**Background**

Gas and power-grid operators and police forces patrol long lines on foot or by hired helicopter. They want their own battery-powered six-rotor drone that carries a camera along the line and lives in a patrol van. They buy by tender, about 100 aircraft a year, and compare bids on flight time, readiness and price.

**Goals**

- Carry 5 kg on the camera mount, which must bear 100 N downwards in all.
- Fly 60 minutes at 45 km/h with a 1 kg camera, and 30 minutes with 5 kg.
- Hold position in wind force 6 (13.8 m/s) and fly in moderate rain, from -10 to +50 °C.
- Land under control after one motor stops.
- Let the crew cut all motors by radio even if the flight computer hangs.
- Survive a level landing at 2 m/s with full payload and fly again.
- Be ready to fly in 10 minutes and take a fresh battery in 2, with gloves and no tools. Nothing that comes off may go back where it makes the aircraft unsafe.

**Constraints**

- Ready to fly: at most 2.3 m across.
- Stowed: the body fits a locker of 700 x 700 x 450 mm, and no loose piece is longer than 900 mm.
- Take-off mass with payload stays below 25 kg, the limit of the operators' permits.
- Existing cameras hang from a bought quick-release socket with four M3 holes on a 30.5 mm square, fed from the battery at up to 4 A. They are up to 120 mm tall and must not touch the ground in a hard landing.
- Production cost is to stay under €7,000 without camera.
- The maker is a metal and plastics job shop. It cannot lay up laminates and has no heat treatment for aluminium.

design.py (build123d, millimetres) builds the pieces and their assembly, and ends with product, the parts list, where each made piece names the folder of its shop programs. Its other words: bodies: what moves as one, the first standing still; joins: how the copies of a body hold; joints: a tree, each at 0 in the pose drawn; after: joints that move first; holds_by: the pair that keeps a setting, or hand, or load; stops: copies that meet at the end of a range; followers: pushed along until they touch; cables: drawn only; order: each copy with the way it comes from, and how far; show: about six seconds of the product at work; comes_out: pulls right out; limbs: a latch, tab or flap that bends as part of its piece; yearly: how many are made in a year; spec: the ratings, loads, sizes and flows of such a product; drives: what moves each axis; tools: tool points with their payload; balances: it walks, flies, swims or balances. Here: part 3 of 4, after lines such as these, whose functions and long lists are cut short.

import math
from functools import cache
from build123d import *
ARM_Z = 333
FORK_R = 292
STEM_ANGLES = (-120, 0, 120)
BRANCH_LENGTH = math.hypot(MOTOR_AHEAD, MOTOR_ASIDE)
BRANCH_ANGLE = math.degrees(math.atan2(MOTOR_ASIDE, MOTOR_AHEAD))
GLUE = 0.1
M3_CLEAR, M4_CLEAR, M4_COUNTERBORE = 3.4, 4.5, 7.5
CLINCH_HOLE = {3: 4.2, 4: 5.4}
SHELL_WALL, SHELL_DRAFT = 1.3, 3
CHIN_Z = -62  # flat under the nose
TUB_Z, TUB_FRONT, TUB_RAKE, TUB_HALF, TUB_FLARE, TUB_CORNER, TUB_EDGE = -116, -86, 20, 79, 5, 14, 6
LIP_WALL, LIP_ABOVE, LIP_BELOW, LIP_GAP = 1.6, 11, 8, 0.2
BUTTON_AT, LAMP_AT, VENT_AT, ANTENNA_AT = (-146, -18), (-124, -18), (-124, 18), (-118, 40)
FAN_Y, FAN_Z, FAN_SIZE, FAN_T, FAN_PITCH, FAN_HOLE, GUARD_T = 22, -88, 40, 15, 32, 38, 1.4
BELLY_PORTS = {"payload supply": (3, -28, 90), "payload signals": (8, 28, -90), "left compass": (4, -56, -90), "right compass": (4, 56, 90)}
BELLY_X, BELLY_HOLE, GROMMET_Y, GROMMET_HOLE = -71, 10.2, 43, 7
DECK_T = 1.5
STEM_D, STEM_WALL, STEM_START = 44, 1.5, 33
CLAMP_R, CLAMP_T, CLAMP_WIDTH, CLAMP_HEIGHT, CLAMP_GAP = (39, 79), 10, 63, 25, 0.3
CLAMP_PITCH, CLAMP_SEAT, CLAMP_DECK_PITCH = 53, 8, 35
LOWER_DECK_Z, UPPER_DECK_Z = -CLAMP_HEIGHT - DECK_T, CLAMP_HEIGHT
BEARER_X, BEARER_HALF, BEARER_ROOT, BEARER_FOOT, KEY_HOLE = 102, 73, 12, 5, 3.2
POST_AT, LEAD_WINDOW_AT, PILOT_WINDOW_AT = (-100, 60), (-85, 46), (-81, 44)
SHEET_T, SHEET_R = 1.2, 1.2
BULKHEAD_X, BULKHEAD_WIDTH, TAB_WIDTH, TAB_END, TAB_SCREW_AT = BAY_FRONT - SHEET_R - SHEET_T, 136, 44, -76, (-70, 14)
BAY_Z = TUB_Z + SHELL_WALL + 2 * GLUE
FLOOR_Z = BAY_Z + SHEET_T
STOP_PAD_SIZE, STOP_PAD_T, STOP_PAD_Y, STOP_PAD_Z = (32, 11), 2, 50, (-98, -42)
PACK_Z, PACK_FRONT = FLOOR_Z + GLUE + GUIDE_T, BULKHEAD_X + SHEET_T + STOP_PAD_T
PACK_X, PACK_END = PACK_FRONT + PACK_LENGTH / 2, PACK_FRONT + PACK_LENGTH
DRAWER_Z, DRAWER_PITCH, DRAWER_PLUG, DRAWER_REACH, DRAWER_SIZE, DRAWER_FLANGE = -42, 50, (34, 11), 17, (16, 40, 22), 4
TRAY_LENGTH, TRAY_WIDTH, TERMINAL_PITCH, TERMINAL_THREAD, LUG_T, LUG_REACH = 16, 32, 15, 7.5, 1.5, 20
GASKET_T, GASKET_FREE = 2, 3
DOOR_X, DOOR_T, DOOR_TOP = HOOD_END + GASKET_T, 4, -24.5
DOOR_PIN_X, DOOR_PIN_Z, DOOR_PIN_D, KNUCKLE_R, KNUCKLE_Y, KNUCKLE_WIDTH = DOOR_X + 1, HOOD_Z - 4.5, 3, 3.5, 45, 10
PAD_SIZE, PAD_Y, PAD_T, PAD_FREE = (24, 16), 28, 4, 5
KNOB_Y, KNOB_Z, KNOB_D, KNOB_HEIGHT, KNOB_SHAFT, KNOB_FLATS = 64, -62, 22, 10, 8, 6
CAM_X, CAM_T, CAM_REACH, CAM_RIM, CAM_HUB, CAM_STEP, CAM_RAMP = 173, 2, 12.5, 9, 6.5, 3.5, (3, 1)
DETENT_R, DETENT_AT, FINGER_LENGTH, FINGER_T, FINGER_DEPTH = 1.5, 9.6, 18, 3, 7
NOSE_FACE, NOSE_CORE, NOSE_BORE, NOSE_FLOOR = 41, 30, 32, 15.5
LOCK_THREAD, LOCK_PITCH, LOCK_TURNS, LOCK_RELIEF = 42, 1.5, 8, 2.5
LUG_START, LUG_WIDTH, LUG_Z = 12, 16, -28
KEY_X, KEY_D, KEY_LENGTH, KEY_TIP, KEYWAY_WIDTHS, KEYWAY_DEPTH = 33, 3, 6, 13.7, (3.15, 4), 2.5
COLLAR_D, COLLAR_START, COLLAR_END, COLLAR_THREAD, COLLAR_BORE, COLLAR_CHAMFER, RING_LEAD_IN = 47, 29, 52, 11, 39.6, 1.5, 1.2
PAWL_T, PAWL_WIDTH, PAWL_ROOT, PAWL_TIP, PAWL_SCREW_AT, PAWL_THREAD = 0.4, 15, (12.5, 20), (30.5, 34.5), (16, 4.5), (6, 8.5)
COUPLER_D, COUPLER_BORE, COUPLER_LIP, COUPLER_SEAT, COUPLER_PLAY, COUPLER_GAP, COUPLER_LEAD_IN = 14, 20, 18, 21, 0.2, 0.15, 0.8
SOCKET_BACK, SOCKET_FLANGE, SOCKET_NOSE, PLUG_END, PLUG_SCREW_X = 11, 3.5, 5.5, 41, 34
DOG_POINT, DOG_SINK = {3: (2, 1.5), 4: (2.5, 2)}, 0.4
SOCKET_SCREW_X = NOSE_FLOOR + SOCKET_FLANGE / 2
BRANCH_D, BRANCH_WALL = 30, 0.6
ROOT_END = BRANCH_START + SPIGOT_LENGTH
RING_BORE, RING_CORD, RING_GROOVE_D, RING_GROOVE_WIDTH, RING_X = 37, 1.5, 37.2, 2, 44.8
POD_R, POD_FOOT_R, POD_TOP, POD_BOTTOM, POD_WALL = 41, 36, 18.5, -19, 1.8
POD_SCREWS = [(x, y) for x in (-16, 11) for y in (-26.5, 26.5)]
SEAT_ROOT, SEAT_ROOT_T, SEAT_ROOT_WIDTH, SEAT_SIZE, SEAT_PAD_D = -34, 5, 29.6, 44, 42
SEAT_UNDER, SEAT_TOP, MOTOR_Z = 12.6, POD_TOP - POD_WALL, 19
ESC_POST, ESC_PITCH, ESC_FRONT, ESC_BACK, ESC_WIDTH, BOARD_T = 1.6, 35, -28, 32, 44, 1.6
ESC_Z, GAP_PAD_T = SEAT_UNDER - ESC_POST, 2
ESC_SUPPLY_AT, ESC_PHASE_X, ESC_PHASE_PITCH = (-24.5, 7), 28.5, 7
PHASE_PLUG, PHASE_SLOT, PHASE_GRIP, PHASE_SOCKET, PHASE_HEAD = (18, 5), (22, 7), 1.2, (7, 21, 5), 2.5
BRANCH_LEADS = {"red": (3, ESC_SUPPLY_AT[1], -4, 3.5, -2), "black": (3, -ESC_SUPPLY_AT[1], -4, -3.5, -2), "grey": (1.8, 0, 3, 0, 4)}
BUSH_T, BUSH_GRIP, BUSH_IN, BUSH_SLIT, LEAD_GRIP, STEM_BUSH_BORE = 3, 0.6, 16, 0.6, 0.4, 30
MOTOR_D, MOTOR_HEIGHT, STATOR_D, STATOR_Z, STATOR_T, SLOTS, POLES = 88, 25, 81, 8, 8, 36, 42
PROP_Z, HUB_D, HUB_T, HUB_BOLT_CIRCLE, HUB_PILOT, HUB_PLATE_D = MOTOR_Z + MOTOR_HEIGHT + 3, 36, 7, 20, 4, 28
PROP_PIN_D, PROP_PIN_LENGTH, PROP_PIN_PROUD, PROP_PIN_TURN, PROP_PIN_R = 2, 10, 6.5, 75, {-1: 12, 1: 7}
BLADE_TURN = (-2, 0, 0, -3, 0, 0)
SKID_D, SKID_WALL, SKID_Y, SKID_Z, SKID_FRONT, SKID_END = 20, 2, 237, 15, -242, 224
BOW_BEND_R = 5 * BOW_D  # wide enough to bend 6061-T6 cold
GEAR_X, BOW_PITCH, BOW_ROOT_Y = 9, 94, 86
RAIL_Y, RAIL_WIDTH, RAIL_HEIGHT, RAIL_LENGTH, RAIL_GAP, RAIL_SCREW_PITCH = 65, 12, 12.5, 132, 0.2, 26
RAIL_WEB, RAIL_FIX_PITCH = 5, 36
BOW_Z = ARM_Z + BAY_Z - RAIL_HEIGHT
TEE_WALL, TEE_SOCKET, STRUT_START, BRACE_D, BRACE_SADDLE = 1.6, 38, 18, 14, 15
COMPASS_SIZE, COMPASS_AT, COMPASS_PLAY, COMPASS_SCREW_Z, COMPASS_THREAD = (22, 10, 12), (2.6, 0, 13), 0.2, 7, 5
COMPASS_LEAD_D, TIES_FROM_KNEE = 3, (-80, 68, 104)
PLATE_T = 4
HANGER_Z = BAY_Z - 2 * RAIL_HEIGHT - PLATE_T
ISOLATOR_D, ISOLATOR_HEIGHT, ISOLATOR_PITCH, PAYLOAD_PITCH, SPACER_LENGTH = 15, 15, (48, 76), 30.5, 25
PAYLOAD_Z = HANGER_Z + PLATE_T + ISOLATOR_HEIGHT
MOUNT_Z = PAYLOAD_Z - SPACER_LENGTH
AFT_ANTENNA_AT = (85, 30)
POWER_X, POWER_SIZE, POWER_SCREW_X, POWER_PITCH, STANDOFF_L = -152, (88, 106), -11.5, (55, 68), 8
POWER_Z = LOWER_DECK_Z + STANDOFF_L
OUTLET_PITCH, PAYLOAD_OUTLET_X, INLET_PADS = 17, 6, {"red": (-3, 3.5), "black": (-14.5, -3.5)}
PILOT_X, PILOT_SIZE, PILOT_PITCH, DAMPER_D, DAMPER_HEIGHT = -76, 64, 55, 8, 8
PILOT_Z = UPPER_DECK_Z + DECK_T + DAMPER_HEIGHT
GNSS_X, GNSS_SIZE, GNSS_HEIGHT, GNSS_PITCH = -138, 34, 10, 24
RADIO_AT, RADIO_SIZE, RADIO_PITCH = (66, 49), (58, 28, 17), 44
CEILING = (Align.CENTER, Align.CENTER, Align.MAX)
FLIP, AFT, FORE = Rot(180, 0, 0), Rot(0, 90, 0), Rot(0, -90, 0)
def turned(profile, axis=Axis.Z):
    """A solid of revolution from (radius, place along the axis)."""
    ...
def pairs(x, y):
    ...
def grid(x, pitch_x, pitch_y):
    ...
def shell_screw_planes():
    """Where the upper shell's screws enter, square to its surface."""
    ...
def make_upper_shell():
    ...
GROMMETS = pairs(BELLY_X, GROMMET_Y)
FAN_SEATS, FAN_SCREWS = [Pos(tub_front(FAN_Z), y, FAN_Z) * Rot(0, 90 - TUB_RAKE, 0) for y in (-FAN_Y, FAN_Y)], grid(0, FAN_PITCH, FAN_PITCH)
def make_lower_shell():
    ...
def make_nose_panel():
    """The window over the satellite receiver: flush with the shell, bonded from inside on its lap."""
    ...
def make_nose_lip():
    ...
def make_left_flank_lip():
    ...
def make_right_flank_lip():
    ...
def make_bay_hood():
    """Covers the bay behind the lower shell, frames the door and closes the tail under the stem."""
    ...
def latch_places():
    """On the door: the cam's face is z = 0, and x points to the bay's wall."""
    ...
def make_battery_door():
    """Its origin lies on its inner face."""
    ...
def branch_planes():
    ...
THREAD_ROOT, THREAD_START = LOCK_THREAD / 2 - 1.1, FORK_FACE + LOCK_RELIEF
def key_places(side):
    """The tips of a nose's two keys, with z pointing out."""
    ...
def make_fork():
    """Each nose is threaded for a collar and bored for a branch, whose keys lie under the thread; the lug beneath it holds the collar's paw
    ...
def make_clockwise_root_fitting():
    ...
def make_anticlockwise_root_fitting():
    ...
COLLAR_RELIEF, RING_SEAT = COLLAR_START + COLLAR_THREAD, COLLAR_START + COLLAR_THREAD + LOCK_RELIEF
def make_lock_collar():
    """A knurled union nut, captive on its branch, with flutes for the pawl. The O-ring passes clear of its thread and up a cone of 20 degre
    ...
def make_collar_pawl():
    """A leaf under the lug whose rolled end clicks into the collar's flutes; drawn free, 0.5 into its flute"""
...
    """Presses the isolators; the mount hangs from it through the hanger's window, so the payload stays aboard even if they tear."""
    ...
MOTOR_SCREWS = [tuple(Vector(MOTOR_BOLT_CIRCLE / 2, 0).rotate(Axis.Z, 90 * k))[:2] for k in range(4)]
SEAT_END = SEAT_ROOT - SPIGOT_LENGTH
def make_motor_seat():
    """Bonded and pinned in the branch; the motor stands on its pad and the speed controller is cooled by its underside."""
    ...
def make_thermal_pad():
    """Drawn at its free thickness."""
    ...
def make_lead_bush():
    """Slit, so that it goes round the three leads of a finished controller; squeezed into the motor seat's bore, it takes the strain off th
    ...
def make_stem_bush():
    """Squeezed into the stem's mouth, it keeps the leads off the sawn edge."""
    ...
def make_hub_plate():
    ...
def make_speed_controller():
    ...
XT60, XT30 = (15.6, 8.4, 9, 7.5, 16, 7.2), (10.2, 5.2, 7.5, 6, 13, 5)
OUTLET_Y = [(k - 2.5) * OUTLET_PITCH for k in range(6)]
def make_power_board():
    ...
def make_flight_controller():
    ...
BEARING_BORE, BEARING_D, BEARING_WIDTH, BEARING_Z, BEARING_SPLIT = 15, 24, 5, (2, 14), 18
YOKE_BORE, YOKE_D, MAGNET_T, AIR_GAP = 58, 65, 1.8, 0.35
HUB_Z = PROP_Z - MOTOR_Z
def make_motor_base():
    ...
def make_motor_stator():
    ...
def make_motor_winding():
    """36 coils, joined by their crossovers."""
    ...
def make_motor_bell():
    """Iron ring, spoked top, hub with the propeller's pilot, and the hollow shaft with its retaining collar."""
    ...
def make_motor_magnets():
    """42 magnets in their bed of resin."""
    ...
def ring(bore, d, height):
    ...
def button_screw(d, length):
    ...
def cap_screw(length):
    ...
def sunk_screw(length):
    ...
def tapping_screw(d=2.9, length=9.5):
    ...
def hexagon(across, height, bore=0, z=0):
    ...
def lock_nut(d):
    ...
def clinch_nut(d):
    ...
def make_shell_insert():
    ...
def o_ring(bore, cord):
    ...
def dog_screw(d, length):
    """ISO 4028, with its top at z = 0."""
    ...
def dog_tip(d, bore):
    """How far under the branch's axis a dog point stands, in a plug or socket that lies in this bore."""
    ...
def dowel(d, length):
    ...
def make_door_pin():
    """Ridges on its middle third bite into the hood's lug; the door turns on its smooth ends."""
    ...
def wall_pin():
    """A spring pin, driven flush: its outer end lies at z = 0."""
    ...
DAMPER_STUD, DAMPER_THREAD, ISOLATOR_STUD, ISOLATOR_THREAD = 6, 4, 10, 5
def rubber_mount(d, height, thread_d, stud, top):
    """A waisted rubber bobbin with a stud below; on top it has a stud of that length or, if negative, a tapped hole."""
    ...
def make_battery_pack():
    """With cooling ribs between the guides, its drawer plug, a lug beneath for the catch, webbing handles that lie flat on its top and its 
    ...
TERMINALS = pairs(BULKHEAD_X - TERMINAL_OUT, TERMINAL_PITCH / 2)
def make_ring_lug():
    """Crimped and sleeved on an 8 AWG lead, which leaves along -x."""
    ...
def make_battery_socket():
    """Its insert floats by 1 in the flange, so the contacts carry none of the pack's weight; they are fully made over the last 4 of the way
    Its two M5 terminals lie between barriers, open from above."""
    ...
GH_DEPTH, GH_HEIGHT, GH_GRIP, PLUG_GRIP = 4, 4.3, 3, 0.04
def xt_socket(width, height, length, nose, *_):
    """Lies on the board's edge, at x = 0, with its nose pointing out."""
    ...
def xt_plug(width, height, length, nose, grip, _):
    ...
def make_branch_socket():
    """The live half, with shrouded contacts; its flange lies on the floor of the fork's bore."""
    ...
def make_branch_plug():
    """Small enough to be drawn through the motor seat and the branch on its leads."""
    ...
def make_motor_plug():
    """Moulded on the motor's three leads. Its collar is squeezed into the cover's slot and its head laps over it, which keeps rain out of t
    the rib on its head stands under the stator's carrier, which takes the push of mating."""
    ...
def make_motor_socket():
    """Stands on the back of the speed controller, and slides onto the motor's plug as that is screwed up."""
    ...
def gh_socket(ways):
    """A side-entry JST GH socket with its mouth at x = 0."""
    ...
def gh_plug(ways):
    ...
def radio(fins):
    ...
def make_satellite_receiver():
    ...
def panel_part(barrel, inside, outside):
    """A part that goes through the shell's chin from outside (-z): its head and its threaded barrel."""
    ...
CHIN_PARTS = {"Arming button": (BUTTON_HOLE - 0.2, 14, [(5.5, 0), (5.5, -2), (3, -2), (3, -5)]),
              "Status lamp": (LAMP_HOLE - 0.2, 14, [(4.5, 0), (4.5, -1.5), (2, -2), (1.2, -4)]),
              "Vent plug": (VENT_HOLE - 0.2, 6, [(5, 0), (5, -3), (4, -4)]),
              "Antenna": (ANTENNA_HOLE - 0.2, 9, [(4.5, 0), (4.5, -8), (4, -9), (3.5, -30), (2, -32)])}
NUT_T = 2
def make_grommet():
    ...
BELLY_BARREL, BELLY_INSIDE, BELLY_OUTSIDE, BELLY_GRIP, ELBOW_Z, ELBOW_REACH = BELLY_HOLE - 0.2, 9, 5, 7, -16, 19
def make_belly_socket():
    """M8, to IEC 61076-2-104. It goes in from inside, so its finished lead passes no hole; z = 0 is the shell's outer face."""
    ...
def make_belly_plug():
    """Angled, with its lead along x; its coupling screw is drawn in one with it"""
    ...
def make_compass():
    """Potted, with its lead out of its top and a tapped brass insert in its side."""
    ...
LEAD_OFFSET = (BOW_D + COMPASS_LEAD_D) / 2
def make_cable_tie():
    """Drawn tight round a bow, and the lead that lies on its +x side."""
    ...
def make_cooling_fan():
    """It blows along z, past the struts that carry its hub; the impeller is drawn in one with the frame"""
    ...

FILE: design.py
def make_fan_guard():
    with BuildPart() as guard:
        with BuildSketch():
            for r in (20, 14, 8):
                Circle(r)
                Circle(r - GUARD_T, mode=Mode.SUBTRACT)
            with PolarLocations(0, 2, 45, 180):
                Rectangle(FAN_PITCH * math.sqrt(2), GUARD_T)
            with Locations(*FAN_SCREWS):
                Circle(M3_CLEAR / 2 + GUARD_T)
            pierce(FAN_SCREWS, M3_CLEAR)
        extrude(amount=GUARD_T)
    return guard.part


MOUNT_D, MOUNT_HEIGHT, MOUNT_THREAD = 54, 14, 7


def make_payload_mount():
    """The gimbal's quick-release socket, with its locking ring and contacts."""
    r = MOUNT_D / 2
    with BuildPart() as mount:
        add(turned([(0, 0), (r - 2, 0), (r - 2, -5), (r, -5), (r, 1 - MOUNT_HEIGHT), (r - 1, -MOUNT_HEIGHT), (17, -MOUNT_HEIGHT), (17, -7), (7, -7), (7, -11), (0, -11)]))
        with Locations(*grid(0, PAYLOAD_PITCH, PAYLOAD_PITCH)):
            Cylinder(1.5, MOUNT_THREAD, align=CEILING, mode=Mode.SUBTRACT)
        with Locations((0, 0, -9)):
            with PolarLocations(r, 12):
                Box(1.6, 3, 10, mode=Mode.SUBTRACT)
    return mount.part


# ======================================================================= Places
BODY = Pos(0, 0, ARM_Z)
STEMS = [BODY * Rot(0, 0, a) for a in STEM_ANGLES]
CLAMPS = [stem * Pos(r, 0, 0) * Rot(0, 0, 90) for stem in STEMS for r in CLAMP_R]
BEARER = BODY * Pos(BEARER_X, 0, 0) * Rot(0, 0, 90)
FORKS = [stem * Pos(FORK_R, 0, 0) for stem in STEMS]
SIDES = (-1, 1) * len(STEMS)
BRANCHES = [fork * Rot(0, 0, side * BRANCH_ANGLE) for fork in FORKS for side in (-1, 1)]
PODS = [branch * Pos(BRANCH_LENGTH, 0, 0) for branch in BRANCHES]
MOTORS = [pod * Pos(0, 0, MOTOR_Z) for pod in PODS]
ROTORS = [motor * Rot(0, 0, turn - side * (BRANCH_ANGLE - 30)) for motor, side, turn in zip(MOTORS, SIDES, BLADE_TURN)]
HUBS = [rotor * Pos(0, 0, HUB_Z) for rotor in ROTORS]
DOOR = BODY * Pos(DOOR_X, 0, 0)
KNOBS = [DOOR * place for place in latch_places()]
GUIDES = [BODY * Pos(0, side * GUIDE_Y, z) * Rot(90 * k, 0, 0)
          for k, (side, z) in enumerate(((-1, FLOOR_Z + GLUE), (1, FLOOR_Z + GLUE), (1, LOWER_DECK_Z - SHEET_T - GLUE), (-1, LOWER_DECK_Z - SHEET_T - GLUE)))]
COMPASSES = [skid_place(side) * Pos(*COMPASS_AT) * Pos(0, COMPASS_PLAY, 0) for side in (-1, 1)]
FANS = [BODY * seat for seat in FAN_SEATS]
BELLY = {name: BODY * Pos(BELLY_X, y, TUB_Z) * Rot(0, 0, turn) for name, (_, y, turn) in BELLY_PORTS.items()}
BELLY_PLACES = {poles: [BELLY[name] for name, port in BELLY_PORTS.items() if port[0] == poles] for poles in (3, 8, 4)}
POWER, PILOT = BODY * Pos(POWER_X, 0, POWER_Z), BODY * Pos(PILOT_X, 0, PILOT_Z)
DECK_TOP, ROOF_TOP = LOWER_DECK_Z + DECK_T, UPPER_DECK_Z + DECK_T

# Sockets on the boards' edges: x and y of the mouth, and the way it faces
OUTLETS, PAYLOAD_OUTLET = [(POWER_SIZE[0] / 2, y, 0) for y in OUTLET_Y], (PAYLOAD_OUTLET_X, -POWER_SIZE[1] / 2, -90)
POWER_PORTS = {"pilot": (6, 2, POWER_SIZE[1] / 2, 90), "video": (4, -22, POWER_SIZE[1] / 2, 90), "reserve feed": (4, -22, -POWER_SIZE[1] / 2, -90),
               "stop": (4, -9.5, -POWER_SIZE[1] / 2, -90), "fans": (4, -POWER_SIZE[0] / 2, 6, 180)}
EDGE = PILOT_SIZE / 2
PILOT_PORTS = {"radio": (6, EDGE, -17, 0), "left arm": (4, EDGE, -5.5, 0), "tail arm": (4, EDGE, 5.5, 0), "right arm": (4, EDGE, 16.5, 0),
               "power": (6, -17, EDGE, 90), "battery": (4, -5.5, EDGE, 90), "right compass": (4, 5.5, EDGE, 90), "gimbal": (4, 16.5, EDGE, 90),
               "reserve": (4, -17, -EDGE, -90), "panel": (4, -5.5, -EDGE, -90), "left compass": (4, 5.5, -EDGE, -90), "receiver": (4, -EDGE, 0, 180)}
USB_AT = (17, -EDGE, -90)
on_board = lambda place, x, y, way: place * Pos(x, y, BOARD_T) * Rot(0, 0, way)
PORTS = {name: (ways, on_board(place, *at), owner) for place, ports, owner in ((POWER, POWER_PORTS, "Power board-1"), (PILOT, PILOT_PORTS, "Flight controller-1"))
         for name, (ways, *at) in ports.items()}
PORT_PLACES = {ways: [place for n, place, _ in PORTS.values() if n == ways] for ways in (4, 6)}
CHIN_PLACES = {"Arming button": [BUTTON_AT], "Status lamp": [LAMP_AT], "Vent plug": [VENT_AT], "Antenna": pairs(*ANTENNA_AT)}


def spots(points, z, turn=Rot(), frames=(BODY,)):
    return [frame * Pos(x, y, z) * turn for frame in frames for x, y in points]


def copies(piece, places):
    return [place * piece for place in places]


def tie_places(side):
    """On the front bow, above and below its knee, with x toward the inside of the bend and z along the bow."""
    corner, up, down = knee(-1, side)
    return [Plane(corner + along * abs(s), x_dir=other - along * along.dot(other), z_dir=along).location for s in TIES_FROM_KNEE for along, other in [(up, down) if s < 0 else (down, up)]]


def chin(name):
    return copies(panel_part(*CHIN_PARTS[name]), spots(CHIN_PLACES[name], CHIN_Z))


def chin_nut(name, across):
    return copies(hexagon(across, NUT_T, CHIN_PARTS[name][0]), spots(CHIN_PLACES[name], CHIN_Z + SHELL_WALL))


if __name__ == "__main__":
    m3x5, m3x6, insert_depth = button_screw(3, 5), button_screw(3, 6), SHELL_WALL + LIP_GAP + 0.3
    shell_screws = [BODY * plane.location for plane in shell_screw_planes()]
    hub_screws = [tuple(Vector(HUB_BOLT_CIRCLE / 2, 0).rotate(Axis.Z, 45 + 90 * k))[:2] for k in range(4)]
    sideways = Rot(-90, 0, 0)
    bearings = [motor * Pos(0, 0, z) for motor in MOTORS for z in BEARING_Z]
    assembly = Compound(children=[
        BODY * Pos(0, 0, BAY_Z) * make_battery_bay(),  # Battery bay-1
        BODY * make_upper_shell(),  # Upper shell-1
        BODY * make_lower_shell(),  # Lower shell-1
        BODY * make_nose_panel(),  # Nose panel-1
        BODY * make_nose_lip(),  # Nose lip-1
        BODY * make_left_flank_lip(),  # Left flank lip-1
        BODY * make_right_flank_lip(),  # Right flank lip-1
        BODY * make_bay_hood(),  # Bay hood-1
        *copies(make_shell_insert(), [p * Pos(0, 0, -insert_depth) for p in shell_screws]),  # Shell insert
        *copies(ring(3, 6, 1), [p * Pos(0, 0, -0.2) for p in shell_screws]),  # Sealing washer
        *copies(button_screw(3, 8), [p * Pos(0, 0, 0.8) for p in shell_screws]),  # Shell screw, nylon patch
        BODY * Pos(0, 0, LOWER_DECK_Z) * make_lower_deck(),  # Lower deck-1
        BODY * Pos(0, 0, UPPER_DECK_Z) * make_upper_deck(),  # Upper deck-1

        *copies(clinch_nut(3), spots(DECK_SCREWS + TAB_SCREWS, LOWER_DECK_Z - SHEET_T, FLIP)),  # Clinch nut M3
        *copies(clinch_nut(4), spots(RAIL_SCREWS, FLOOR_Z)),  # Clinch nut M4
        *copies(m3x5, spots(DECK_SCREWS[:-2] + TAB_SCREWS, DECK_TOP)),  # Deck screw, thread lock
        BEARER * Rot(-90, 0, 0) * make_bay_bearer(),  # Bay bearer-1
        *copies(button_screw(3, 10), spots(DECK_SCREWS[-2:], DECK_TOP + BEARER_FOOT)),  # Bearer screw, thread lock
        *copies(make_stem_saddle(), [place * Rot(-90, 0, 0) for place in CLAMPS]),  # Stem saddle
        *copies(make_stem_cap(), [place * Rot(90, 0, 0) for place in (*CLAMPS, BEARER)]),  # Stem cap
        *copies(cap_screw(16), spots(CLAMP_SCREWS + BEARER_SCREWS, CLAMP_SEAT)),  # Clamp screw, thread lock
        *copies(m3x6, spots(FRAME_SCREWS, LOWER_DECK_Z, FLIP) + spots(FRAME_SCREWS, ROOF_TOP)),  # Frame screw, thread lock
        *copies(m3x6, spots(KEY_SCREWS, LOWER_DECK_Z, FLIP)),  # Key screw, thread lock
        *copies(ring(3, 5, 2 * CLAMP_HEIGHT), spots(pairs(*POST_AT), DECK_TOP)),  # Deck post
        *copies(m3x6, spots(pairs(*POST_AT), LOWER_DECK_Z, FLIP) + spots(pairs(*POST_AT), ROOF_TOP)),  # Post screw, thread lock
        *copies(make_stem(), STEMS),  # Stem
        *copies(make_stem_bush(), [s * Plane.YZ.offset(STEM_START).location for s in STEMS]),  # Stem bush
        *copies(make_fork(), FORKS),  # Fork
        *copies(wall_pin(), [s * Pos(*STEM_PINS, STEM_D / 2, 0) * sideways for s in STEMS]),  # Stem pin
        *copies(dowel(KEY_D, KEY_LENGTH), [b * place for b, side in zip(BRANCHES, SIDES) for place in key_places(side)]),  # Key pin
        *copies(make_collar_pawl(), spots([(0, 0)], LUG_Z - PAWL_T, frames=BRANCHES)),  # Collar pawl
        *copies(m3x5, spots(pairs(*PAWL_SCREW_AT), LUG_Z - PAWL_T, FLIP, BRANCHES)),  # Pawl screw, thread lock
        *copies(make_branch_socket(), BRANCHES),  # Branch socket
        *copies(dog_screw(3, 12), spots([(SOCKET_SCREW_X, 0)], -12 - dog_tip(3, NOSE_BORE), FLIP, BRANCHES)),  # Socket set screw, thread lock
        *copies(make_clockwise_root_fitting(), BRANCHES[::2]),  # Clockwise root fitting
        *copies(make_anticlockwise_root_fitting(), BRANCHES[1::2]),  # Anticlockwise root fitting
        *copies(make_branch_plug(), BRANCHES),  # Branch plug
        *copies(dog_screw(4, 8), spots([(PLUG_SCREW_X, 0)], -8 - dog_tip(4, COUPLER_BORE), FLIP, BRANCHES)),  # Plug set screw, thread lock
        *copies(o_ring(RING_BORE, RING_CORD), [b * Pos(RING_X, 0, 0) * AFT for b in BRANCHES]),  # Collar O-ring
        *copies(make_lock_collar(), BRANCHES),  # Lock collar
        *copies(make_branch(), BRANCHES),  # Branch
        *copies(wall_pin(), [b * Pos(x, BRANCH_D / 2, 0) * sideways for b in BRANCHES for x in BRANCH_PINS]),  # Branch pin
        *copies(make_motor_seat(), PODS),  # Motor seat
        *copies(make_lead_bush(), [pod * Plane.YZ.offset(SEAT_ROOT - BUSH_IN).location for pod in PODS]),  # Lead bush
        *copies(make_upper_pod_cover(), PODS),  # Upper pod cover
        *copies(make_lower_pod_cover(), PODS),  # Lower pod cover
        *copies(tapping_screw(), spots(POD_SCREWS, -2, FLIP, PODS)),  # Pod screw
        *copies(make_thermal_pad(), spots([(0, 0)], SEAT_UNDER, FLIP, PODS)),  # Thermal pad
        *copies(make_speed_controller(), spots([(0, 0)], ESC_Z, FLIP, PODS)),  # Speed controller
        *copies(make_motor_socket(), spots([(ESC_PHASE_X, 0)], ESC_Z, frames=PODS)),  # Motor socket
        *copies(make_motor_plug(), spots([(ESC_PHASE_X, 0)], 0, frames=PODS)),  # Motor plug
        *copies(m3x6, spots(ESC_SCREWS, ESC_Z - BOARD_T, FLIP, PODS)),  # Controller screw, nylon patch
        *copies(make_motor_base(), MOTORS),  # Motor base
        *copies(make_motor_stator(), MOTORS),  # Motor stator
        *copies(make_motor_winding(), MOTORS),  # Motor winding
        *copies(ring(BEARING_SPLIT + 0.2, BEARING_D, BEARING_WIDTH), bearings),  # Motor bearing outer ring
        *copies(ring(BEARING_BORE, BEARING_SPLIT, BEARING_WIDTH), bearings),  # Motor bearing inner ring
        *copies(make_motor_bell(), ROTORS),  # Motor rotor bell
        *copies(make_motor_magnets(), ROTORS),  # Motor rotor magnets
        *copies(dowel(PROP_PIN_D, PROP_PIN_LENGTH), [hub * Pos(*at, PROP_PIN_PROUD - PROP_PIN_LENGTH) for hub, side in zip(HUBS, SIDES) for at in prop_pins(side)]),  # Propeller pin
        *copies(sunk_screw(12), spots(MOTOR_SCREWS, SEAT_UNDER, FLIP, PODS)),  # Motor screw, thread lock
        *copies(make_clockwise_propeller(), HUBS[::2]),  # Clockwise propeller
        *copies(make_anticlockwise_propeller(), HUBS[1::2]),  # Anticlockwise propeller
        *copies(make_hub_plate(), spots([(0, 0)], HUB_T, frames=HUBS)),  # Hub plate
        *copies(button_screw(3, 14), spots(hub_screws, HUB_T + DECK_T, frames=HUBS)),  # Hub screw, thread lock
        make_front_bow(),  # Front bow-1
        make_rear_bow(),  # Rear bow-1
        *copies(make_knee_brace(), [brace_plane(side).location for side in (-1, 1)]),  # Knee brace
        *copies(make_skid_tee(), [skid_place(side) for side in (-1, 1)]),  # Skid tee
        *copies(make_compass(), COMPASSES),  # Compass
        *copies(m3x5, spots([(0, COMPASS_SIZE[1] / 2 + TEE_WALL)], COMPASS_SCREW_Z, sideways, COMPASSES)),  # Compass screw, nylon patch
        *copies(make_cable_tie(), tie_places(-1) + tie_places(1)),  # Cable tie
        *copies(make_skid(), [Pos(0, side * SKID_Y, SKID_Z) for side in (-1, 1)]),  # Skid
        *copies(make_skid_foot(), [Pos(x, side * SKID_Y, SKID_Z) * Rot(0, 0, a) for side in (-1, 1) for x, a in ((SKID_FRONT, 0), (SKID_END, 180))]),  # Skid foot
        *copies(make_gear_rail(), [Pos(GEAR_X, side * RAIL_Y, BOW_Z) * Rot(90, 0, 0) for side in (-1, 1)]),  # Gear rail
        *copies(button_screw(4, 8), spots(RAIL_SCREWS, BAY_Z - RAIL_WEB, FLIP)),  # Rail screw, nylon patch
        *copies(make_gear_cap(), [Pos(GEAR_X, side * RAIL_Y, BOW_Z) * Rot(-90, 0, 0) for side in (-1, 1)]),  # Gear cap
        *copies(cap_screw(20), spots(GEAR_SCREWS, HANGER_Z + PLATE_T, FLIP)),  # Gear screw, thread lock
        *copies(button_screw(4, 10), spots(RAIL_SCREWS, HANGER_Z, FLIP)),  # Hanger screw, thread lock
        BODY * Pos(0, 0, HANGER_Z) * make_payload_hanger(),  # Payload hanger-1
        *copies(rubber_mount(ISOLATOR_D, ISOLATOR_HEIGHT, 4, ISOLATOR_STUD, -ISOLATOR_THREAD), spots(ISOLATORS, HANGER_Z + PLATE_T)),  # Payload isolator
        *copies(lock_nut(4), spots(ISOLATORS, HANGER_Z, FLIP)),  # Isolator nut
        BODY * Pos(0, 0, PAYLOAD_Z) * make_payload_plate(),  # Payload plate-1
        *copies(button_screw(4, 8), spots(ISOLATORS, PAYLOAD_Z + PLATE_T)),  # Isolator screw, thread lock
        *copies(ring(3.2, 6, SPACER_LENGTH), spots(PAYLOAD_SCREWS, MOUNT_Z)),  # Payload spacer
        BODY * Pos(GEAR_X, 0, MOUNT_Z) * make_payload_mount(),  # Payload mount-1
        *copies(button_screw(3, 35), spots(PAYLOAD_SCREWS, PAYLOAD_Z + PLATE_T)),  # Payload screw, thread lock
        *copies(make_pack_guide(), GUIDES),  # Pack guide
        *copies(make_stop_pad(), [p for z in STOP_PAD_Z for p in spots(pairs(BULKHEAD_X + SHEET_T, STOP_PAD_Y), z, Plane.YZ.location)]),  # Stop pad
        BODY * Pos(PACK_X, 0, PACK_Z) * make_battery_pack(),  # Battery pack-1
        BODY * Pos(BULKHEAD_X, 0, DRAWER_Z) * FORE * make_battery_socket(),  # Battery socket-1
        *copies(m3x5, spots([(BULKHEAD_X + SHEET_T, y) for y in DRAWER_SCREWS], DRAWER_Z, AFT)),  # Socket screw, nylon patch
        *copies(make_ring_lug(), spots(TERMINALS, DRAWER_Z)),  # Ring lug
        *copies(button_screw(5, 8), spots(TERMINALS, DRAWER_Z + LUG_T)),  # Terminal screw, nylon patch
        DOOR * make_battery_door(),  # Battery door-1
        *copies(make_battery_pad(), spots(pairs(PACK_END + PAD_T - PAD_FREE, PAD_Y), KNOB_Z, Plane.YZ.location)),  # Battery pad
        BODY * Plane.YZ.offset(DOOR_X - GASKET_FREE).location * make_door_gasket(),  # Door gasket-1
        *copies(make_door_pin(), spots(pairs(DOOR_PIN_X, KNUCKLE_Y), DOOR_PIN_Z, Rot(90, 0, 0))),  # Door pin
        *copies(make_latch_knob(), KNOBS),  # Latch knob
        *copies(o_ring(KNOB_RING_BORE, KNOB_RING_CORD), [k * Pos(0, 0, KNOB_SHOULDER - KNOB_GAP / 2) for k in KNOBS]),  # Latch O-ring
        *copies(make_latch_cam(), [k * Pos(0, 0, -CAM_T) for k in KNOBS]),  # Latch cam
        *copies(ring(4.3, 9, WASHER_T), [k * Pos(0, 0, -CAM_T) * FLIP for k in KNOBS]),  # Latch washer
        *copies(button_screw(4, 8), [k * Pos(0, 0, -CAM_T - WASHER_T) * FLIP for k in KNOBS]),  # Latch screw, thread lock
        *copies(ring(3, CLINCH_HOLE[3], STANDOFF_L), spots(POWER_SCREWS, LOWER_DECK_Z)),  # Standoff
        POWER * make_power_board(),  # Power board-1
        *copies(m3x5, spots(POWER_SCREWS, POWER_Z + BOARD_T) + spots(PILOT_SCREWS, PILOT_Z + BOARD_T)),  # Board screw, nylon patch
        *copies(xt_socket(*XT60), [on_board(POWER, *at) for at in OUTLETS]),  # Arm socket
        *copies(xt_plug(*XT60), [on_board(POWER, *at) for at in OUTLETS]),  # Arm plug
        on_board(POWER, *PAYLOAD_OUTLET) * xt_socket(*XT30),  # Payload socket-1
        on_board(POWER, *PAYLOAD_OUTLET) * xt_plug(*XT30),  # Payload plug-1
        *copies(rubber_mount(DAMPER_D, DAMPER_HEIGHT, 3, DAMPER_STUD, -DAMPER_THREAD), spots(PILOT_SCREWS, ROOF_TOP)),  # Controller damper
        *copies(lock_nut(3), spots(PILOT_SCREWS, UPPER_DECK_Z, FLIP)),  # Lock nut
        PILOT * make_flight_controller(),  # Flight controller-1
        *copies(gh_socket(4), PORT_PLACES[4]),  # Socket 4 way
        *copies(gh_plug(4), PORT_PLACES[4]),  # Plug 4 way
        *copies(gh_socket(6), PORT_PLACES[6]),  # Socket 6 way
        *copies(gh_plug(6), PORT_PLACES[6]),  # Plug 6 way
        BODY * Pos(GNSS_X, 0, ROOF_TOP) * make_satellite_receiver(),  # Satellite receiver-1
        BODY * Pos(RADIO_AT[0], -RADIO_AT[1], DECK_TOP) * radio(3),  # Command radio-1
        BODY * Pos(*RADIO_AT, DECK_TOP) * radio(6),  # Video transmitter-1
        *copies(m3x6, spots(RADIO_SCREWS, LOWER_DECK_Z, FLIP) + spots(GNSS_SCREWS, UPPER_DECK_Z, FLIP)),  # Radio screw, nylon patch
        *chin("Arming button"),  # Arming button
        *chin_nut("Arming button", 10),  # Button nut
        *chin("Status lamp"),  # Status lamp
        *chin_nut("Status lamp", 9),  # Lamp nut
        *chin("Vent plug"),  # Vent plug
        *chin_nut("Vent plug", 9),  # Vent nut
        *(chin("Antenna") + copies(panel_part(*CHIN_PARTS["Antenna"]), spots(pairs(*AFT_ANTENNA_AT), HANGER_Z))),  # Antenna
        *(chin_nut("Antenna", 8) + copies(hexagon(8, NUT_T, CHIN_PARTS["Antenna"][0]), spots(pairs(*AFT_ANTENNA_AT), HANGER_Z + PLATE_T))),  # Antenna nut
        *copies(make_grommet(), spots(GROMMETS, TUB_Z)),  # Grommet
        *copies(make_belly_socket(), BELLY_PLACES[3]),  # Belly socket 3 pole
        *copies(make_belly_plug(), BELLY_PLACES[3]),  # Belly plug 3 pole
        *copies(make_belly_socket(), BELLY_PLACES[8]),  # Belly socket 8 pole
        *copies(make_belly_plug(), BELLY_PLACES[8]),  # Belly plug 8 pole
        *copies(make_belly_socket(), BELLY_PLACES[4]),  # Belly socket 4 pole
        *copies(make_belly_plug(), BELLY_PLACES[4]),  # Belly plug 4 pole
        *copies(hexagon(13, NUT_T, BELLY_BARREL), spots([(0, 0)], -NUT_T, frames=BELLY.values())),  # Belly nut
        *copies(make_cooling_fan(), spots([(0, 0)], SHELL_WALL, frames=FANS)),  # Cooling fan
        *copies(make_fan_guard(), spots([(0, 0)], -GUARD_T, frames=FANS)),  # Fan guard
        *copies(button_screw(3, 25), spots(FAN_SCREWS, -GUARD_T, FLIP, FANS)),  # Fan screw
        *copies(lock_nut(3), spots(FAN_SCREWS, SHELL_WALL + FAN_T, frames=FANS)),  # Fan nut
    ])


# ======================================================================= Product
def spot(place, *point):
    return (place * Pos(*point)).position


def way(place, *along):
    return list(spot(place, *along) - place.position)


def named(piece, first, last=None):
    return [f"{piece}-{k}" for k in range(first, (last or first) + 1)]


def each(piece, number, count):
    """The copies that belong to the arm, pod or side of that number."""
    return named(piece, (number - 1) * count + 1, number * count)


def joined(pieces, other, how):
    return [[piece, other, how] for piece in pieces]


def put(pieces, come, travel=30):
    return {"put": pieces, "from": list(come), "travel": travel}


def made(folder, material, finish, **more):
    return {"folder": folder, "material": material, "finish": finish, **more}


def unit(name, grams, material="ABS", finish="black plastic", **more):
    return {"bought": name, "grams": grams, "material": material, "finish": finish, **more}


def thread(male, d, pitch, start, end):
    return {"male": male, "d": d, "pitch": pitch, "from": list(start), "to": list(end)}


def tapped(points, z, depth, d=3, pitch=0.5):
    return [thread(False, d, pitch, (*p, z), (*p, z + depth)) for p in points]


def stud(d, pitch, z, length):
    return [thread(True, d, pitch, (0, 0, z), (0, 0, z + length))]


def chin_units(piece, nut, name, grams, finish="black plastic"):
    d, inside, _ = CHIN_PARTS[piece]
    return {piece: unit(name, grams, "PA6", finish, threads=stud(d, 0.75, 0, inside)),
            nut: unit(f"thin panel nut, {d:g} mm", 0.5, "stainless steel 304", "stainless steel", threads=tapped([(0, 0)], 0, NUT_T, d, 0.75))}


def stainless(size):
    return {"bought": size, "material": "stainless steel 304", "finish": "#2b2b2d stainless steel"}


def dog_unit(d, length, pitch):
    return unit(f"dog-point set screw ISO 4028 M{d} x {length}", 0.5, "stainless steel 304", "#2b2b2d stainless steel", threads=stud(d, pitch, 0, DOG_POINT[d][1] - length))


def cable(d, colour, *corners, radii=()):
    """A lead through these corners (on the frame unless a body is named), rounded to 3.5 diameters, or to the radii given for the last ones."""
    corners = [c if isinstance(c, tuple) else ("frame", c) for c in corners]
    points = [p for _, p in corners]
    ways = [(b - a).normalized() for a, b in zip(points, points[1:])]
    through = [(*corners[0], ways[0])]
    for (body, p), come, go, radius in zip(corners[1:], ways, ways[1:], [3.5 * d] * (len(ways) - 1 - len(radii)) + list(radii)):
        cut = radius * math.tan(math.radians(come.get_angle(go)) / 2)
        through += [(body, p - come * cut, come), (body, p + go * cut, go)] if cut > 0.3 else [(body, p, go)]
    through.append((*corners[-1], ways[-1]))
    return {"d": d, "finish": f"{colour} silicone", "through": [[body, list(p), list(w)] for body, p, w in through]}


def inside(*points):
    return [spot(BODY, *p) for p in points]


def from_port(name, out, aside=0):
    """A signal plug's tail, and the first corner that far in front of it."""
    return [spot(PORTS[name][1], GH_GRIP + s, aside, GH_HEIGHT / 2) for s in (0, out)]


def under_stem(side, r):
    """From the nose to the side of the tail, between a stem and the lower deck."""
    return [spot(STEMS[1 + side], r, side * across, DECK_TOP + 1.5) for across in (40, -38)]


def supply_leads():
    """Short and side by side, so that their fields cancel. They are soldered to the board on the bench; their lugs are bolted to the socket."""
    for (colour, (x, y)), (lug, aside) in zip(INLET_PADS.items(), TERMINALS[::-1]):
        z = DRAWER_Z + LUG_T / 2
        yield cable(6.5, colour, *inside((lug - LUG_REACH, aside, z), (POWER_X + x, y, z), (POWER_X + x, y, POWER_Z)), radii=(21,))


def into_fork(k, y, z):
    """The last three corners of a lead in a stem, up to the back of a branch's socket."""
    side, stem, angle = SIDES[k], STEMS[k // 2], math.radians(SIDES[k] * BRANCH_ANGLE)
    aside = side * 3.4 + y / 2
    corner = (aside * math.cos(angle) - y) / math.sin(angle)
    return [spot(stem, FORK_R - 90, aside, z), spot(stem, FORK_R + corner, aside, z), spot(BRANCHES[k], SOCKET_BACK, y, z)]


def arm_leads():
    """Each branch has a harness of its own, from its fuse's outlet and its throttle pair to the socket in the fork."""
    for k, (outlet, level) in enumerate(zip(OUTLETS, (-4, 2, -10, -10, 2, -4))):
        stem, side = STEMS[k // 2], k // 2 - 1
        for pole, colour in ((-1, "black"), (1, "red")):
            d, _, _, *at_socket = BRANCH_LEADS[colour]
            tail = [spot(on_board(POWER, *outlet), XT60[4] + s, pole * XT60[5] / 2, XT60[1] / 2) for s in (0, 7)]
            y = (side * 5 if side else SIDES[k] * 3.5) + pole * 1.7
            across = pole * 1.7 if side else y
            turn = inside((-54 + pole * side * 1.2, y, level), *([(-side * (y + 2 * across) / math.sqrt(3), y, level)] if side else []))
            yield cable(d, colour, *tail, *turn, spot(stem, CLAMP_R[1], across, level), *into_fork(k, *at_socket))
        d, _, _, *at_socket = BRANCH_LEADS["grey"]
        over, down = spot(stem, 8, SIDES[k] * 2, PILOT_Z + BOARD_T + GH_HEIGHT / 2), spot(stem, 8, SIDES[k] * 2, 9)
        yield cable(d, "grey", *from_port(("left arm", "tail arm", "right arm")[k // 2], 6, SIDES[k] * (-1.25 if side else 1.25)), over, down, spot(stem, CLAMP_R[1], SIDES[k] * 2, 9), *into_fork(k, *at_socket))


def pod_leads():
    for k, (branch, pod) in enumerate(zip(BRANCHES, PODS), 1):
        body, under, x = f"branch {k}", ESC_Z - BOARD_T, ESC_SUPPLY_AT[0]
        for colour, (d, y, z, *at_plug) in BRANCH_LEADS.items():
            corners = [spot(branch, PLUG_END, *at_plug), spot(branch, ROOT_END, *at_plug), spot(pod, SEAT_END - 20, y, z), spot(pod, x, y, z), spot(pod, x, y, under)]
            yield cable(d, colour, *((body, p) for p in corners))
        for phase in (-1, 0, 1):
            y = phase * ESC_PHASE_PITCH
            coil = spot(pod, math.sqrt((YOKE_D / 2 - 0.9) ** 2 - y ** 2), y, MOTOR_Z + STATOR_Z - 2)
            yield cable(2.2, "black", (body, spot(pod, ESC_PHASE_X + 1.5, y, POD_TOP + PHASE_HEAD)), (body, coil))


def past_decks(port, x, y):
    """From a socket at the flight controller's side, down through both decks' windows."""
    tail, corner = from_port(port, PILOT_WINDOW_AT[1] - EDGE - GH_GRIP)
    return [tail, corner, *inside((corner.X - max(0, 0.6 * (corner.X - PILOT_WINDOW_AT[0])), corner.Y, 15), (x, y, -5), (x, y, -40))]


def to_belly(name, aside=0):
    """Down behind the fans, onto the back of a socket."""
    y = BELLY_PORTS[name][1] + aside
    return inside((BELLY_X, y, -58), (BELLY_X, y, TUB_Z + SHELL_WALL + BELLY_INSIDE))


def from_belly(name, out):
    return [spot(BELLY[name], ELBOW_REACH + s, 0, ELBOW_Z) for s in (0, out)]

def outside_leads():
    """The payload's pass under the front bow, with a loop for the isolators' travel; the compasses' are tied along it."""
    for name, colour in (("payload supply", "red"), ("payload signals", "blue")):
        y, z = math.copysign(2.5, BELLY_PORTS[name][1]), MOUNT_Z - 2.5
        tail, corner = from_belly(name, 6.5)
        yield cable(3, colour, tail, corner, *inside((BELLY_X + 16, y, z - 4), (GEAR_X - MOUNT_D / 2 - 12, y, z), (GEAR_X - MOUNT_D / 2 + 2, y, z)), radii=(9, 20, 20))
    for side, name, compass in zip((-1, 1), ("left compass", "right compass"), COMPASSES):
        (corner, up, down), (upper, *_, lower) = knee(-1, side), tie_places(side)
        inner = corner + (up + down).normalized() * LEAD_OFFSET / math.sin(math.radians(up.get_angle(down)) / 2)
        yield cable(COMPASS_LEAD_D, "black", *from_belly(name, 6), spot(upper, LEAD_OFFSET + 3, 0, 20), spot(upper, LEAD_OFFSET, 0, 6), inner, spot(lower, LEAD_OFFSET, 0, 6),
                    spot(lower, LEAD_OFFSET, 0, 20) + Vector(9, 0, 0), spot(compass, -3, 0, COMPASS_SIZE[2] + 9), spot(compass, -3, 0, COMPASS_SIZE[2]),
                    radii=(BOW_BEND_R - LEAD_OFFSET, 10, 10, 10))


def signal_leads():
    front, middle, socket = RADIO_AT[0] - RADIO_SIZE[0] / 2, DECK_TOP + 8, BULKHEAD_X - DRAWER_SIZE[2]
    for port, feed in (("power", "pilot"), ("reserve", "reserve feed")):
        tail, corner = from_port(port, PILOT_WINDOW_AT[1] - EDGE - GH_GRIP)
        yield cable(2, "grey", tail, corner, Vector(corner.X, corner.Y, ARM_Z + 12), *from_port(feed, 12)[::-1])
    back = GNSS_X + GNSS_SIZE / 2
    yield cable(0.8, "grey", *from_port("receiver", 3.5), *inside((back + 3.5, 0, ROOF_TOP + 3), (back, 0, ROOF_TOP + 3)))  # a flat cable
    yield cable(2.5, "grey", *from_port("radio", 10), *inside((18, -53, 33), (18, -53, middle + 3), (front, -53, middle + 3)))
    for aside, piece in ((-1.25, "Arming button"), (1.25, "Status lamp")):
        (x, y), top = CHIN_PLACES[piece][0], CHIN_Z + CHIN_PARTS[piece][1]
        for pole, colour in ((-0.625, "red"), (0.625, "black")):
            tail, corner = from_port("panel", PILOT_WINDOW_AT[1] - EDGE - GH_GRIP, aside + pole)
            level = 2 * (aside + pole) - 35
            yield cable(1, colour, tail, corner, *inside((corner.X, corner.Y, 15), (corner.X - 6, -55, -5), (corner.X - 6, -55, level), (x + 2 * pole, y, level), (x + 2 * pole, y, top)))
    # The pack's CAN line, and the lead to the stop relay in the command radio
    yield cable(2, "grey", *past_decks("battery", -88, 54)[:-1], *inside((-88, 54, DRAWER_Z - 4), (socket + 11, 44, DRAWER_Z - 4), (socket + 11, DRAWER_SIZE[1] / 2, DRAWER_Z - 4)))
    yield cable(2, "yellow", *from_port("stop", 9, 1.25), *inside((-145, -66, -21), (-100, -67, -20), (-92, -62, -20), (-92, -30, -20)), *under_stem(-1, 53),
                *inside((24, -56, middle - 3), (front, -55, middle - 3)))
    for side, fan in zip((-1, 1), FANS):
        y = side * FAN_Y / 2
        yield cable(1.6, "red", *from_port("fans", 7, -side * 1.25), *inside((-204, y, -33), (-176, y, -36), (-160, side * 30, -38)), spot(fan, -FAN_SIZE / 2 - 22, 0, FAN_T), spot(fan, -FAN_SIZE / 2, 0, FAN_T))
    # Each radio has an antenna under the chin and one behind the payload, and uses whichever sees the ground station.
    # The aft leads go through their grommets by the radio's small MMCX plug, and unscrew from their antennas when the payload mount comes off
    for side in (-1, 1):
        x, y = ANTENNA_AT
        yield cable(1.8, "black", *inside((x, side * y, CHIN_Z + CHIN_PARTS["Antenna"][1]), (x, side * y, -42), (-92, side * 35, -36), (-80, side * 35, -20)), *under_stem(side, 58),
                    *inside((24, side * 59, middle - 3), (front, side * 58, middle - 3)))
        (x, y), barrel, top = AFT_ANTENNA_AT, CHIN_PARTS["Antenna"][0] / 2, HANGER_Z + 7
        yield cable(1.8, "black", *inside((front, side * 61, middle - 3), (24, side * 63, middle - 3)), *under_stem(side, 63)[::-1], *inside((-80, side * 40, -19), (-83, side * 41, -45)),
                    *inside((BELLY_X, side * GROMMET_Y, -62), (BELLY_X, side * GROMMET_Y, HANGER_Z - 3), (-20, side * 48, HANGER_Z - 3), (x - 20, side * 48, HANGER_Z - 3), (x, side * 48, top), (x, side * (y + barrel), top)))
    yield cable(2, "red", *from_port("video", 9), *inside((-150, 64, -21), (-100, 67, -20), (-92, 62, -20), (-92, 30, -20)), *under_stem(1, 53), *inside((24, 56, middle - 3), (front, 55, middle - 3)))
    # Supply, CAN and video of the payload
    outlet = [spot(on_board(POWER, *PAYLOAD_OUTLET), XT30[4] + s, 0, XT30[1] / 2) for s in (0, 11)]
    yield cable(3, "red", *outlet, *inside((-110, -76, -34), (-96, -34, -48)), *to_belly("payload supply"))
    yield cable(2, "grey", *past_decks("gimbal", -79, 52)[:-1], *inside((-79, 52, -36)), *to_belly("payload signals", 1.1))
    yield cable(2, "blue", *inside((front, 50, middle + 3), (20, 50, middle + 3), (6, 22, middle), (-30, 0, middle), (-70, 6, middle), (-86, 32, middle + 3), (-86, 32, -44)), *to_belly("payload signals", -1.1))
    for side, name in ((-1, "left compass"), (1, "right compass")):
        yield cable(1.8, "grey", *past_decks(name, -80, side * 59), *to_belly(name))


UP, DOWN, TAILWARD, NOSEWARD = (0, 0, 1), (0, 0, -1), (1, 0, 0), (-1, 0, 0)
NUMBERS = range(1, 7)
MOTOR = "brushless outrunner motor 8108, 115 rpm/V, 44.4 V, 17 A, 1.4 N m, sensorless"
MOTOR_FIXED = lambda k: [f"Motor base-{k}", f"Motor stator-{k}", f"Motor winding-{k}", *each("Motor bearing outer ring", k, 2)]
MOTOR_TURNING = lambda k: [f"Motor rotor bell-{k}", f"Motor rotor magnets-{k}", *each("Motor bearing inner ring", k, 2)]
HANDED = lambda piece, k: f"{'Clockwise' if k % 2 else 'Anticlockwise'} {piece}-{(k + 1) // 2}"
PROPELLER, ROOT = (lambda k: HANDED("propeller", k)), (lambda k: HANDED("root fitting", k))
BELLY_COPIES = lambda kind: [f"Belly {kind} {poles} pole-{k}" for poles, places in BELLY_PLACES.items() for k in range(1, len(places) + 1)]
UNLOCKED, RELEASED = 3 * 360 * LOCK_TURNS, 4  # off its thread, the collar is drawn twice as far again along the branch
GLOSS, MATT, ANODISED = "#141416 paint", "#222224 plastic", "#1b1b1d anodised aluminium"
PORT_COPIES = [(f"{ways} way-{k}", place, owner) for ways in (4, 6) for k, (_, place, owner) in enumerate((p for p in PORTS.values() if p[0] == ways), 1)]


def branch_steps(k):
    """The controller comes from the bench with its leads and plug, which are drawn through the branch. The propeller pins are pressed into the motor's hub once it is screwed down."""
    out, back, aside = (way(BRANCHES[k - 1], *along) for along in ((1, 0, 0), (-1, 0, 0), (0, 1, 0)))
    return [{"group": f"branch {k}", "steps": [
        {"put": [ROOT(k)]}, put([f"Collar O-ring-{k}"], out, 60), put([f"Lock collar-{k}"], out, 70), put([f"Branch-{k}"], out, 45),
        put([f"Motor seat-{k}"], out, 45), put(each("Branch pin", k, 2), aside, 10),
        put([f"Branch plug-{k}"], out, BRANCH_LENGTH + 30), {**put([f"Plug set screw, thread lock-{k}"], DOWN, 15), "aside": {f"Lock collar-{k}": [20 * c for c in out]}},
        put([f"Lead bush-{k}"], out, 80),
        put([f"Upper pod cover-{k}"], UP), put([f"Motor plug-{k}"], UP, 12), put(MOTOR_FIXED(k) + MOTOR_TURNING(k), UP), put(each("Motor screw, thread lock", k, 4), DOWN),
        put(each("Propeller pin", k, 2), UP, 12),
        put([f"Thermal pad-{k}"], DOWN), {"group": f"controller {k}", "steps": [{"put": [f"Speed controller-{k}"]}, put([f"Motor socket-{k}"], UP, 10)]},
        put([f"@controller {k}"], DOWN), put(each("Controller screw, nylon patch", k, 4), DOWN), put([f"Lower pod cover-{k}"], DOWN), put(each("Pod screw", k, 4), DOWN)]},
        put([f"@branch {k}"], out)]


def stem_steps(k):
    """Each harness is drawn in through a nose, its small plugs first."""
    steps = [{"put": [f"Stem-{k}"]}, put([f"Stem bush-{k}"], way(STEMS[k - 1], -1, 0, 0), 10), put([f"Fork-{k}"], way(STEMS[k - 1], 1, 0, 0), 40), put([f"Stem pin-{k}"], way(STEMS[k - 1], 0, 1, 0), 10)]
    for n in (2 * k - 1, 2 * k):
        steps += [put([f"Branch socket-{n}"], way(BRANCHES[n - 1], 1, 0, 0), 35),
                  *(put([pin], way(BRANCHES[n - 1] * place, 0, 0, 1), 12) for pin, place in zip(each("Key pin", n, 2), key_places(SIDES[n - 1])))]
    steps += [put(each("Socket set screw, thread lock", k, 2), DOWN, 20), put(each("Collar pawl", k, 2), DOWN, 10), put(each("Pawl screw, thread lock", k, 4), DOWN, 10)]
    return [{"group": f"stem {k}", "steps": steps}, put([f"@stem {k}"], UP, 60)]


def plug_steps(owner):
    return [put([f"Plug {name}"], way(place, 1, 0, 0), 5) for name, place, board in PORT_COPIES if board == owner]


def sockets_on(owner):
    return [f"Socket {name}" for name, _, board in PORT_COPIES if board == owner]


def gear_steps():
    steps = [{"put": ["Front bow-1"]}, put(named("Knee brace", 1, 2), TAILWARD), put(["Rear bow-1"], TAILWARD)]
    for k, side in ((1, -1), (2, 1)):
        tee = [{"put": [f"Skid tee-{k}"]}, put([f"Compass-{k}"], way(skid_place(side), *UP), 14), put([f"Compass screw, nylon patch-{k}"], way(skid_place(side), 0, 1, 0), 10)]
        steps += [{"group": f"tee {k}", "steps": tee}, put([f"@tee {k}"], way(skid_place(side), *-STRUT_WAY)),
                  put([f"Skid-{k}"], NOSEWARD, 290), put([f"Skid foot-{2 * k - 1}"], NOSEWARD, 55), put([f"Skid foot-{2 * k}"], TAILWARD, 55)]
    return [*steps, {"put": named("Cable tie", 1, 6), "in_place": "tied"}]


def fan_steps():
    inward, outward = way(FANS[0], *UP), way(FANS[0], *DOWN)
    return [put(named("Cooling fan", 1, 2), inward, 20), put(named("Fan guard", 1, 2), outward, 10), put(named("Fan screw", 1, 8), outward), put(named("Fan nut", 1, 8), inward, 10)]


def detent_limb(k, place):
    corners = [spot(place, -DETENT_AT - FINGER_T - 0.3, 0.3 - FINGER_LENGTH, -CAM_T - 0.3), spot(place, DETENT_R + 0.3 - DETENT_AT, DETENT_R + 1, FINGER_DEPTH - CAM_T + 0.3)]
    return {"name": f"detent {k}", "of": "Battery door-1", "box": [[pick(a, b) for a, b in zip(*corners)] for pick in (min, max)],
            "at": list(spot(DOOR * place, -DETENT_AT - FINGER_T / 2, -FINGER_LENGTH, 0)), "axis": [1, 0, 0], "range": [0, 3.5]}


def shell_screw_steps(piece):
    return [put([f"{piece}-{k}"], plane.z_dir, 12) for k, plane in enumerate(shell_screw_planes(), 1)]


product = {
    "name": "Y-arm patrol hexacopter drone, 1400 mm",
    "yearly": 100,
    "balances": True,
    "pieces": {
        "Battery bay": made("battery_bay", "aluminium 5052-H32", ANODISED),
        "Upper shell": made("upper_shell", "PC", GLOSS),
        "Lower shell": made("lower_shell", "PC", GLOSS),
        "Nose panel": made("nose_panel", "PA12", "#0c0c0d plastic"),
        "Nose lip": made("nose_lip", "PA12", MATT),
        "Left flank lip": made("left_flank_lip", "PA12", MATT),
        "Right flank lip": made("right_flank_lip", "PA12", MATT),
        "Bay hood": made("bay_hood", "PA12", GLOSS),
        "Shell insert": {"bought": "INSERT M3x4"},
        "Sealing washer": unit("EPDM sealing washer 3 x 6 x 1", 0.03, "rubber EPDM", "black rubber"),
        "Shell screw, nylon patch": stainless("ISO7380 M3x8"),
        "Lower deck": made("lower_deck", "aluminium 6061-T6", ANODISED),
        "Upper deck": made("upper_deck", "aluminium 6061-T6", ANODISED),
        "Clinch nut M3": {"bought": "CLINCH M3", "material": "stainless steel 304"},
        "Clinch nut M4": {"bought": "CLINCH M4", "material": "stainless steel 304"},
        "Deck screw, thread lock": stainless("ISO7380 M3x5"),
        "Bay bearer": made("bay_bearer", "aluminium 6061-T6", ANODISED),
        "Bearer screw, thread lock": stainless("ISO7380 M3x10"),
        "Stem saddle": made("stem_saddle", "aluminium 6061-T6", ANODISED),
        "Stem cap": made("stem_cap", "aluminium 6061-T6", ANODISED),
        "Clamp screw, thread lock": stainless("ISO4762 M4x16"),
        "Frame screw, thread lock": stainless("ISO7380 M3x6"),
        "Key screw, thread lock": stainless("ISO7380 M3x6"),
        "Deck post": unit("round aluminium spacer M3 x 50, tapped both ends", 2, "aluminium 6061-T6", "aluminium", threads=tapped([(0, 0)], 0, 8) + tapped([(0, 0)], 2 * CLAMP_HEIGHT, -8)),
        "Post screw, thread lock": stainless("ISO7380 M3x6"),
        "Stem": made("stem", "aluminium 6061-T6", ANODISED),
        "Stem bush": made("stem_bush", "silicone", "black rubber"),
        # The casting is ordered in T6, which the shop has no step for
        "Fork": made("fork", "aluminium A356", "#1b1b1d paint",
                     threads=[thread(True, LOCK_THREAD, LOCK_PITCH, p.x_dir * THREAD_START, p.x_dir * NOSE_FACE) for p in branch_planes()]),
        "Stem pin": unit("spring pin ISO 8752 3 x 4", 0.15, "stainless steel 420", "#2b2b2d stainless steel"),
        "Key pin": stainless("ISO2338 3x6"),
        "Collar pawl": made("collar_pawl", "stainless spring steel 301", "#2b2b2d stainless steel", flexible=True),
        "Pawl screw, thread lock": stainless("ISO7380 M3x5"),
        # The contacts of the bought plugs and sockets are not drawn
        "Branch socket": unit("round keyed power and signal socket, 2 x 35 A and 2 x 2 A, 60 V", 9, "PA6"),
        "Socket set screw, thread lock": dog_unit(3, 12, 0.5),
        "Clockwise root fitting": made("clockwise_root_fitting", "aluminium 7075-T6", ANODISED),
        "Anticlockwise root fitting": made("anticlockwise_root_fitting", "aluminium 7075-T6", ANODISED),
        "Branch plug": unit("round keyed power and signal plug, 2 x 35 A and 2 x 2 A, 60 V", 10, "PA6"),
        "Plug set screw, thread lock": dog_unit(4, 8, 0.7),
        "Collar O-ring": {"bought": "ORING 37x1.5", "material": "rubber EPDM"},
        "Lock collar": made("lock_collar", "aluminium 6061-T6", ANODISED, threads=[thread(False, LOCK_THREAD, LOCK_PITCH, (COLLAR_START, 0, 0), (COLLAR_RELIEF, 0, 0))]),
        "Branch": made("branch", "aluminium 6061-T6", ANODISED),
        "Branch pin": unit("spring pin ISO 8752 3 x 4", 0.15, "stainless steel 420", "#2b2b2d stainless steel"),
        "Motor seat": made("motor_seat", "aluminium 6061-T6", ANODISED),
        "Lead bush": made("lead_bush", "silicone", "black rubber"),
        "Upper pod cover": made("upper_pod_cover", "PA6-GF30", "#161618 plastic"),
        "Lower pod cover": made("lower_pod_cover", "PA6-GF30", "#161618 plastic"),
        "Pod screw": stainless("TAPPING 2.9x9.5"),
        "Thermal pad": made("thermal_pad", "silicone", "#7fa4c4 rubber"),
        "Speed controller": made("speed_controller", "FR4", "green plastic"),
        "Motor socket": unit("keyed 3-pin board socket, 30 A", 2, "PA6"),
        "Motor plug": unit("keyed 3-pin plug with a sealing collar, 30 A", 3, "TPE", "black rubber"),
        "Controller screw, nylon patch": stainless("ISO7380 M3x6"),
        "Motor base": unit(MOTOR, 42, "aluminium 6061-T6", ANODISED, threads=tapped(MOTOR_SCREWS, 0, 7, 4, 0.7)),
        "Motor stator": unit(MOTOR, 60, "electrical steel M270-35A", "#5c6f66 steel"),
        "Motor winding": unit(MOTOR, 46, "copper", "copper"),
        "Motor bearing outer ring": unit(MOTOR, 4.5, "stainless steel 420", "steel"),
        "Motor bearing inner ring": unit(MOTOR, 2.5, "stainless steel 420", "steel"),
        "Motor rotor bell": unit(MOTOR, 45, "aluminium 6061-T6", ANODISED, threads=tapped([tuple(Vector(HUB_BOLT_CIRCLE / 2, 0).rotate(Axis.Z, 45 + 90 * k))[:2] for k in range(4)], HUB_Z, -7)),
        "Motor rotor magnets": unit(MOTOR, 22, "neodymium", "nickel"),
        "Motor screw, thread lock": stainless("ISO10642 M4x12"),
        "Propeller pin": unit("dowel pin ISO 2338 2 x 10", 0.25, "stainless steel 304", "#2b2b2d stainless steel"),
        # Neighbours turn opposite ways, so three of the propellers are of the other hand; the shop drills each for the pins of its hand
        "Clockwise propeller": unit("carbon propeller 26 x 8.5 in, clockwise, balanced to 4 g mm", 68, "carbon fibre", "#38383b plastic"),
        "Anticlockwise propeller": unit("carbon propeller 26 x 8.5 in, anticlockwise, balanced to 4 g mm", 68, "carbon fibre", "#38383b plastic"),
        "Hub plate": made("hub_plate", "aluminium 6061-T6", ANODISED),
        "Hub screw, thread lock": stainless("ISO7380 M3x14"),
        "Front bow": made("front_bow", "aluminium 6061-T6", ANODISED),
        "Rear bow": made("rear_bow", "aluminium 6061-T6", ANODISED),
        "Knee brace": made("knee_brace", "PA12", MATT),
        "Skid tee": made("skid_tee", "PA12", MATT),
        "Compass": unit("potted compass module with CAN, 5 V 0.15 W", 4,
                        threads=[thread(False, 3, 0.5, *((0, COMPASS_SIZE[1] / 2 - s, COMPASS_SCREW_Z) for s in (0, COMPASS_THREAD)))]),
        "Compass screw, nylon patch": {**stainless("ISO7380 M3x5"), "material": "stainless steel 316"},
        "Cable tie": unit("weatherproof cable tie 2.5 x 100", 0.3, "PA6"),
        "Skid": made("skid", "aluminium 7075-T6", ANODISED),
        "Skid foot": made("skid_foot", "rubber EPDM", "black rubber"),
        "Gear rail": made("gear_rail", "aluminium 6061-T6", ANODISED),
        "Rail screw, nylon patch": stainless("ISO7380 M4x8"),
        "Gear cap": made("gear_cap", "aluminium 6061-T6", ANODISED),
        "Gear screw, thread lock": stainless("ISO4762 M4x20"),
        "Hanger screw, thread lock": stainless("ISO7380 M4x10"),
        "Payload hanger": made("payload_hanger", "aluminium 7075-T6", ANODISED),
        "Payload isolator": unit("silicone gel vibration isolator 15 x 15, M4 male-female, 8 N/mm", 6, "silicone", "black rubber",
                                 threads=stud(4, 0.7, 0, -ISOLATOR_STUD) + tapped([(0, 0)], ISOLATOR_HEIGHT, -ISOLATOR_THREAD, 4, 0.7)),
        "Isolator nut": stainless("ISO10511 M4"),
        "Payload plate": made("payload_plate", "aluminium 7075-T6", ANODISED),
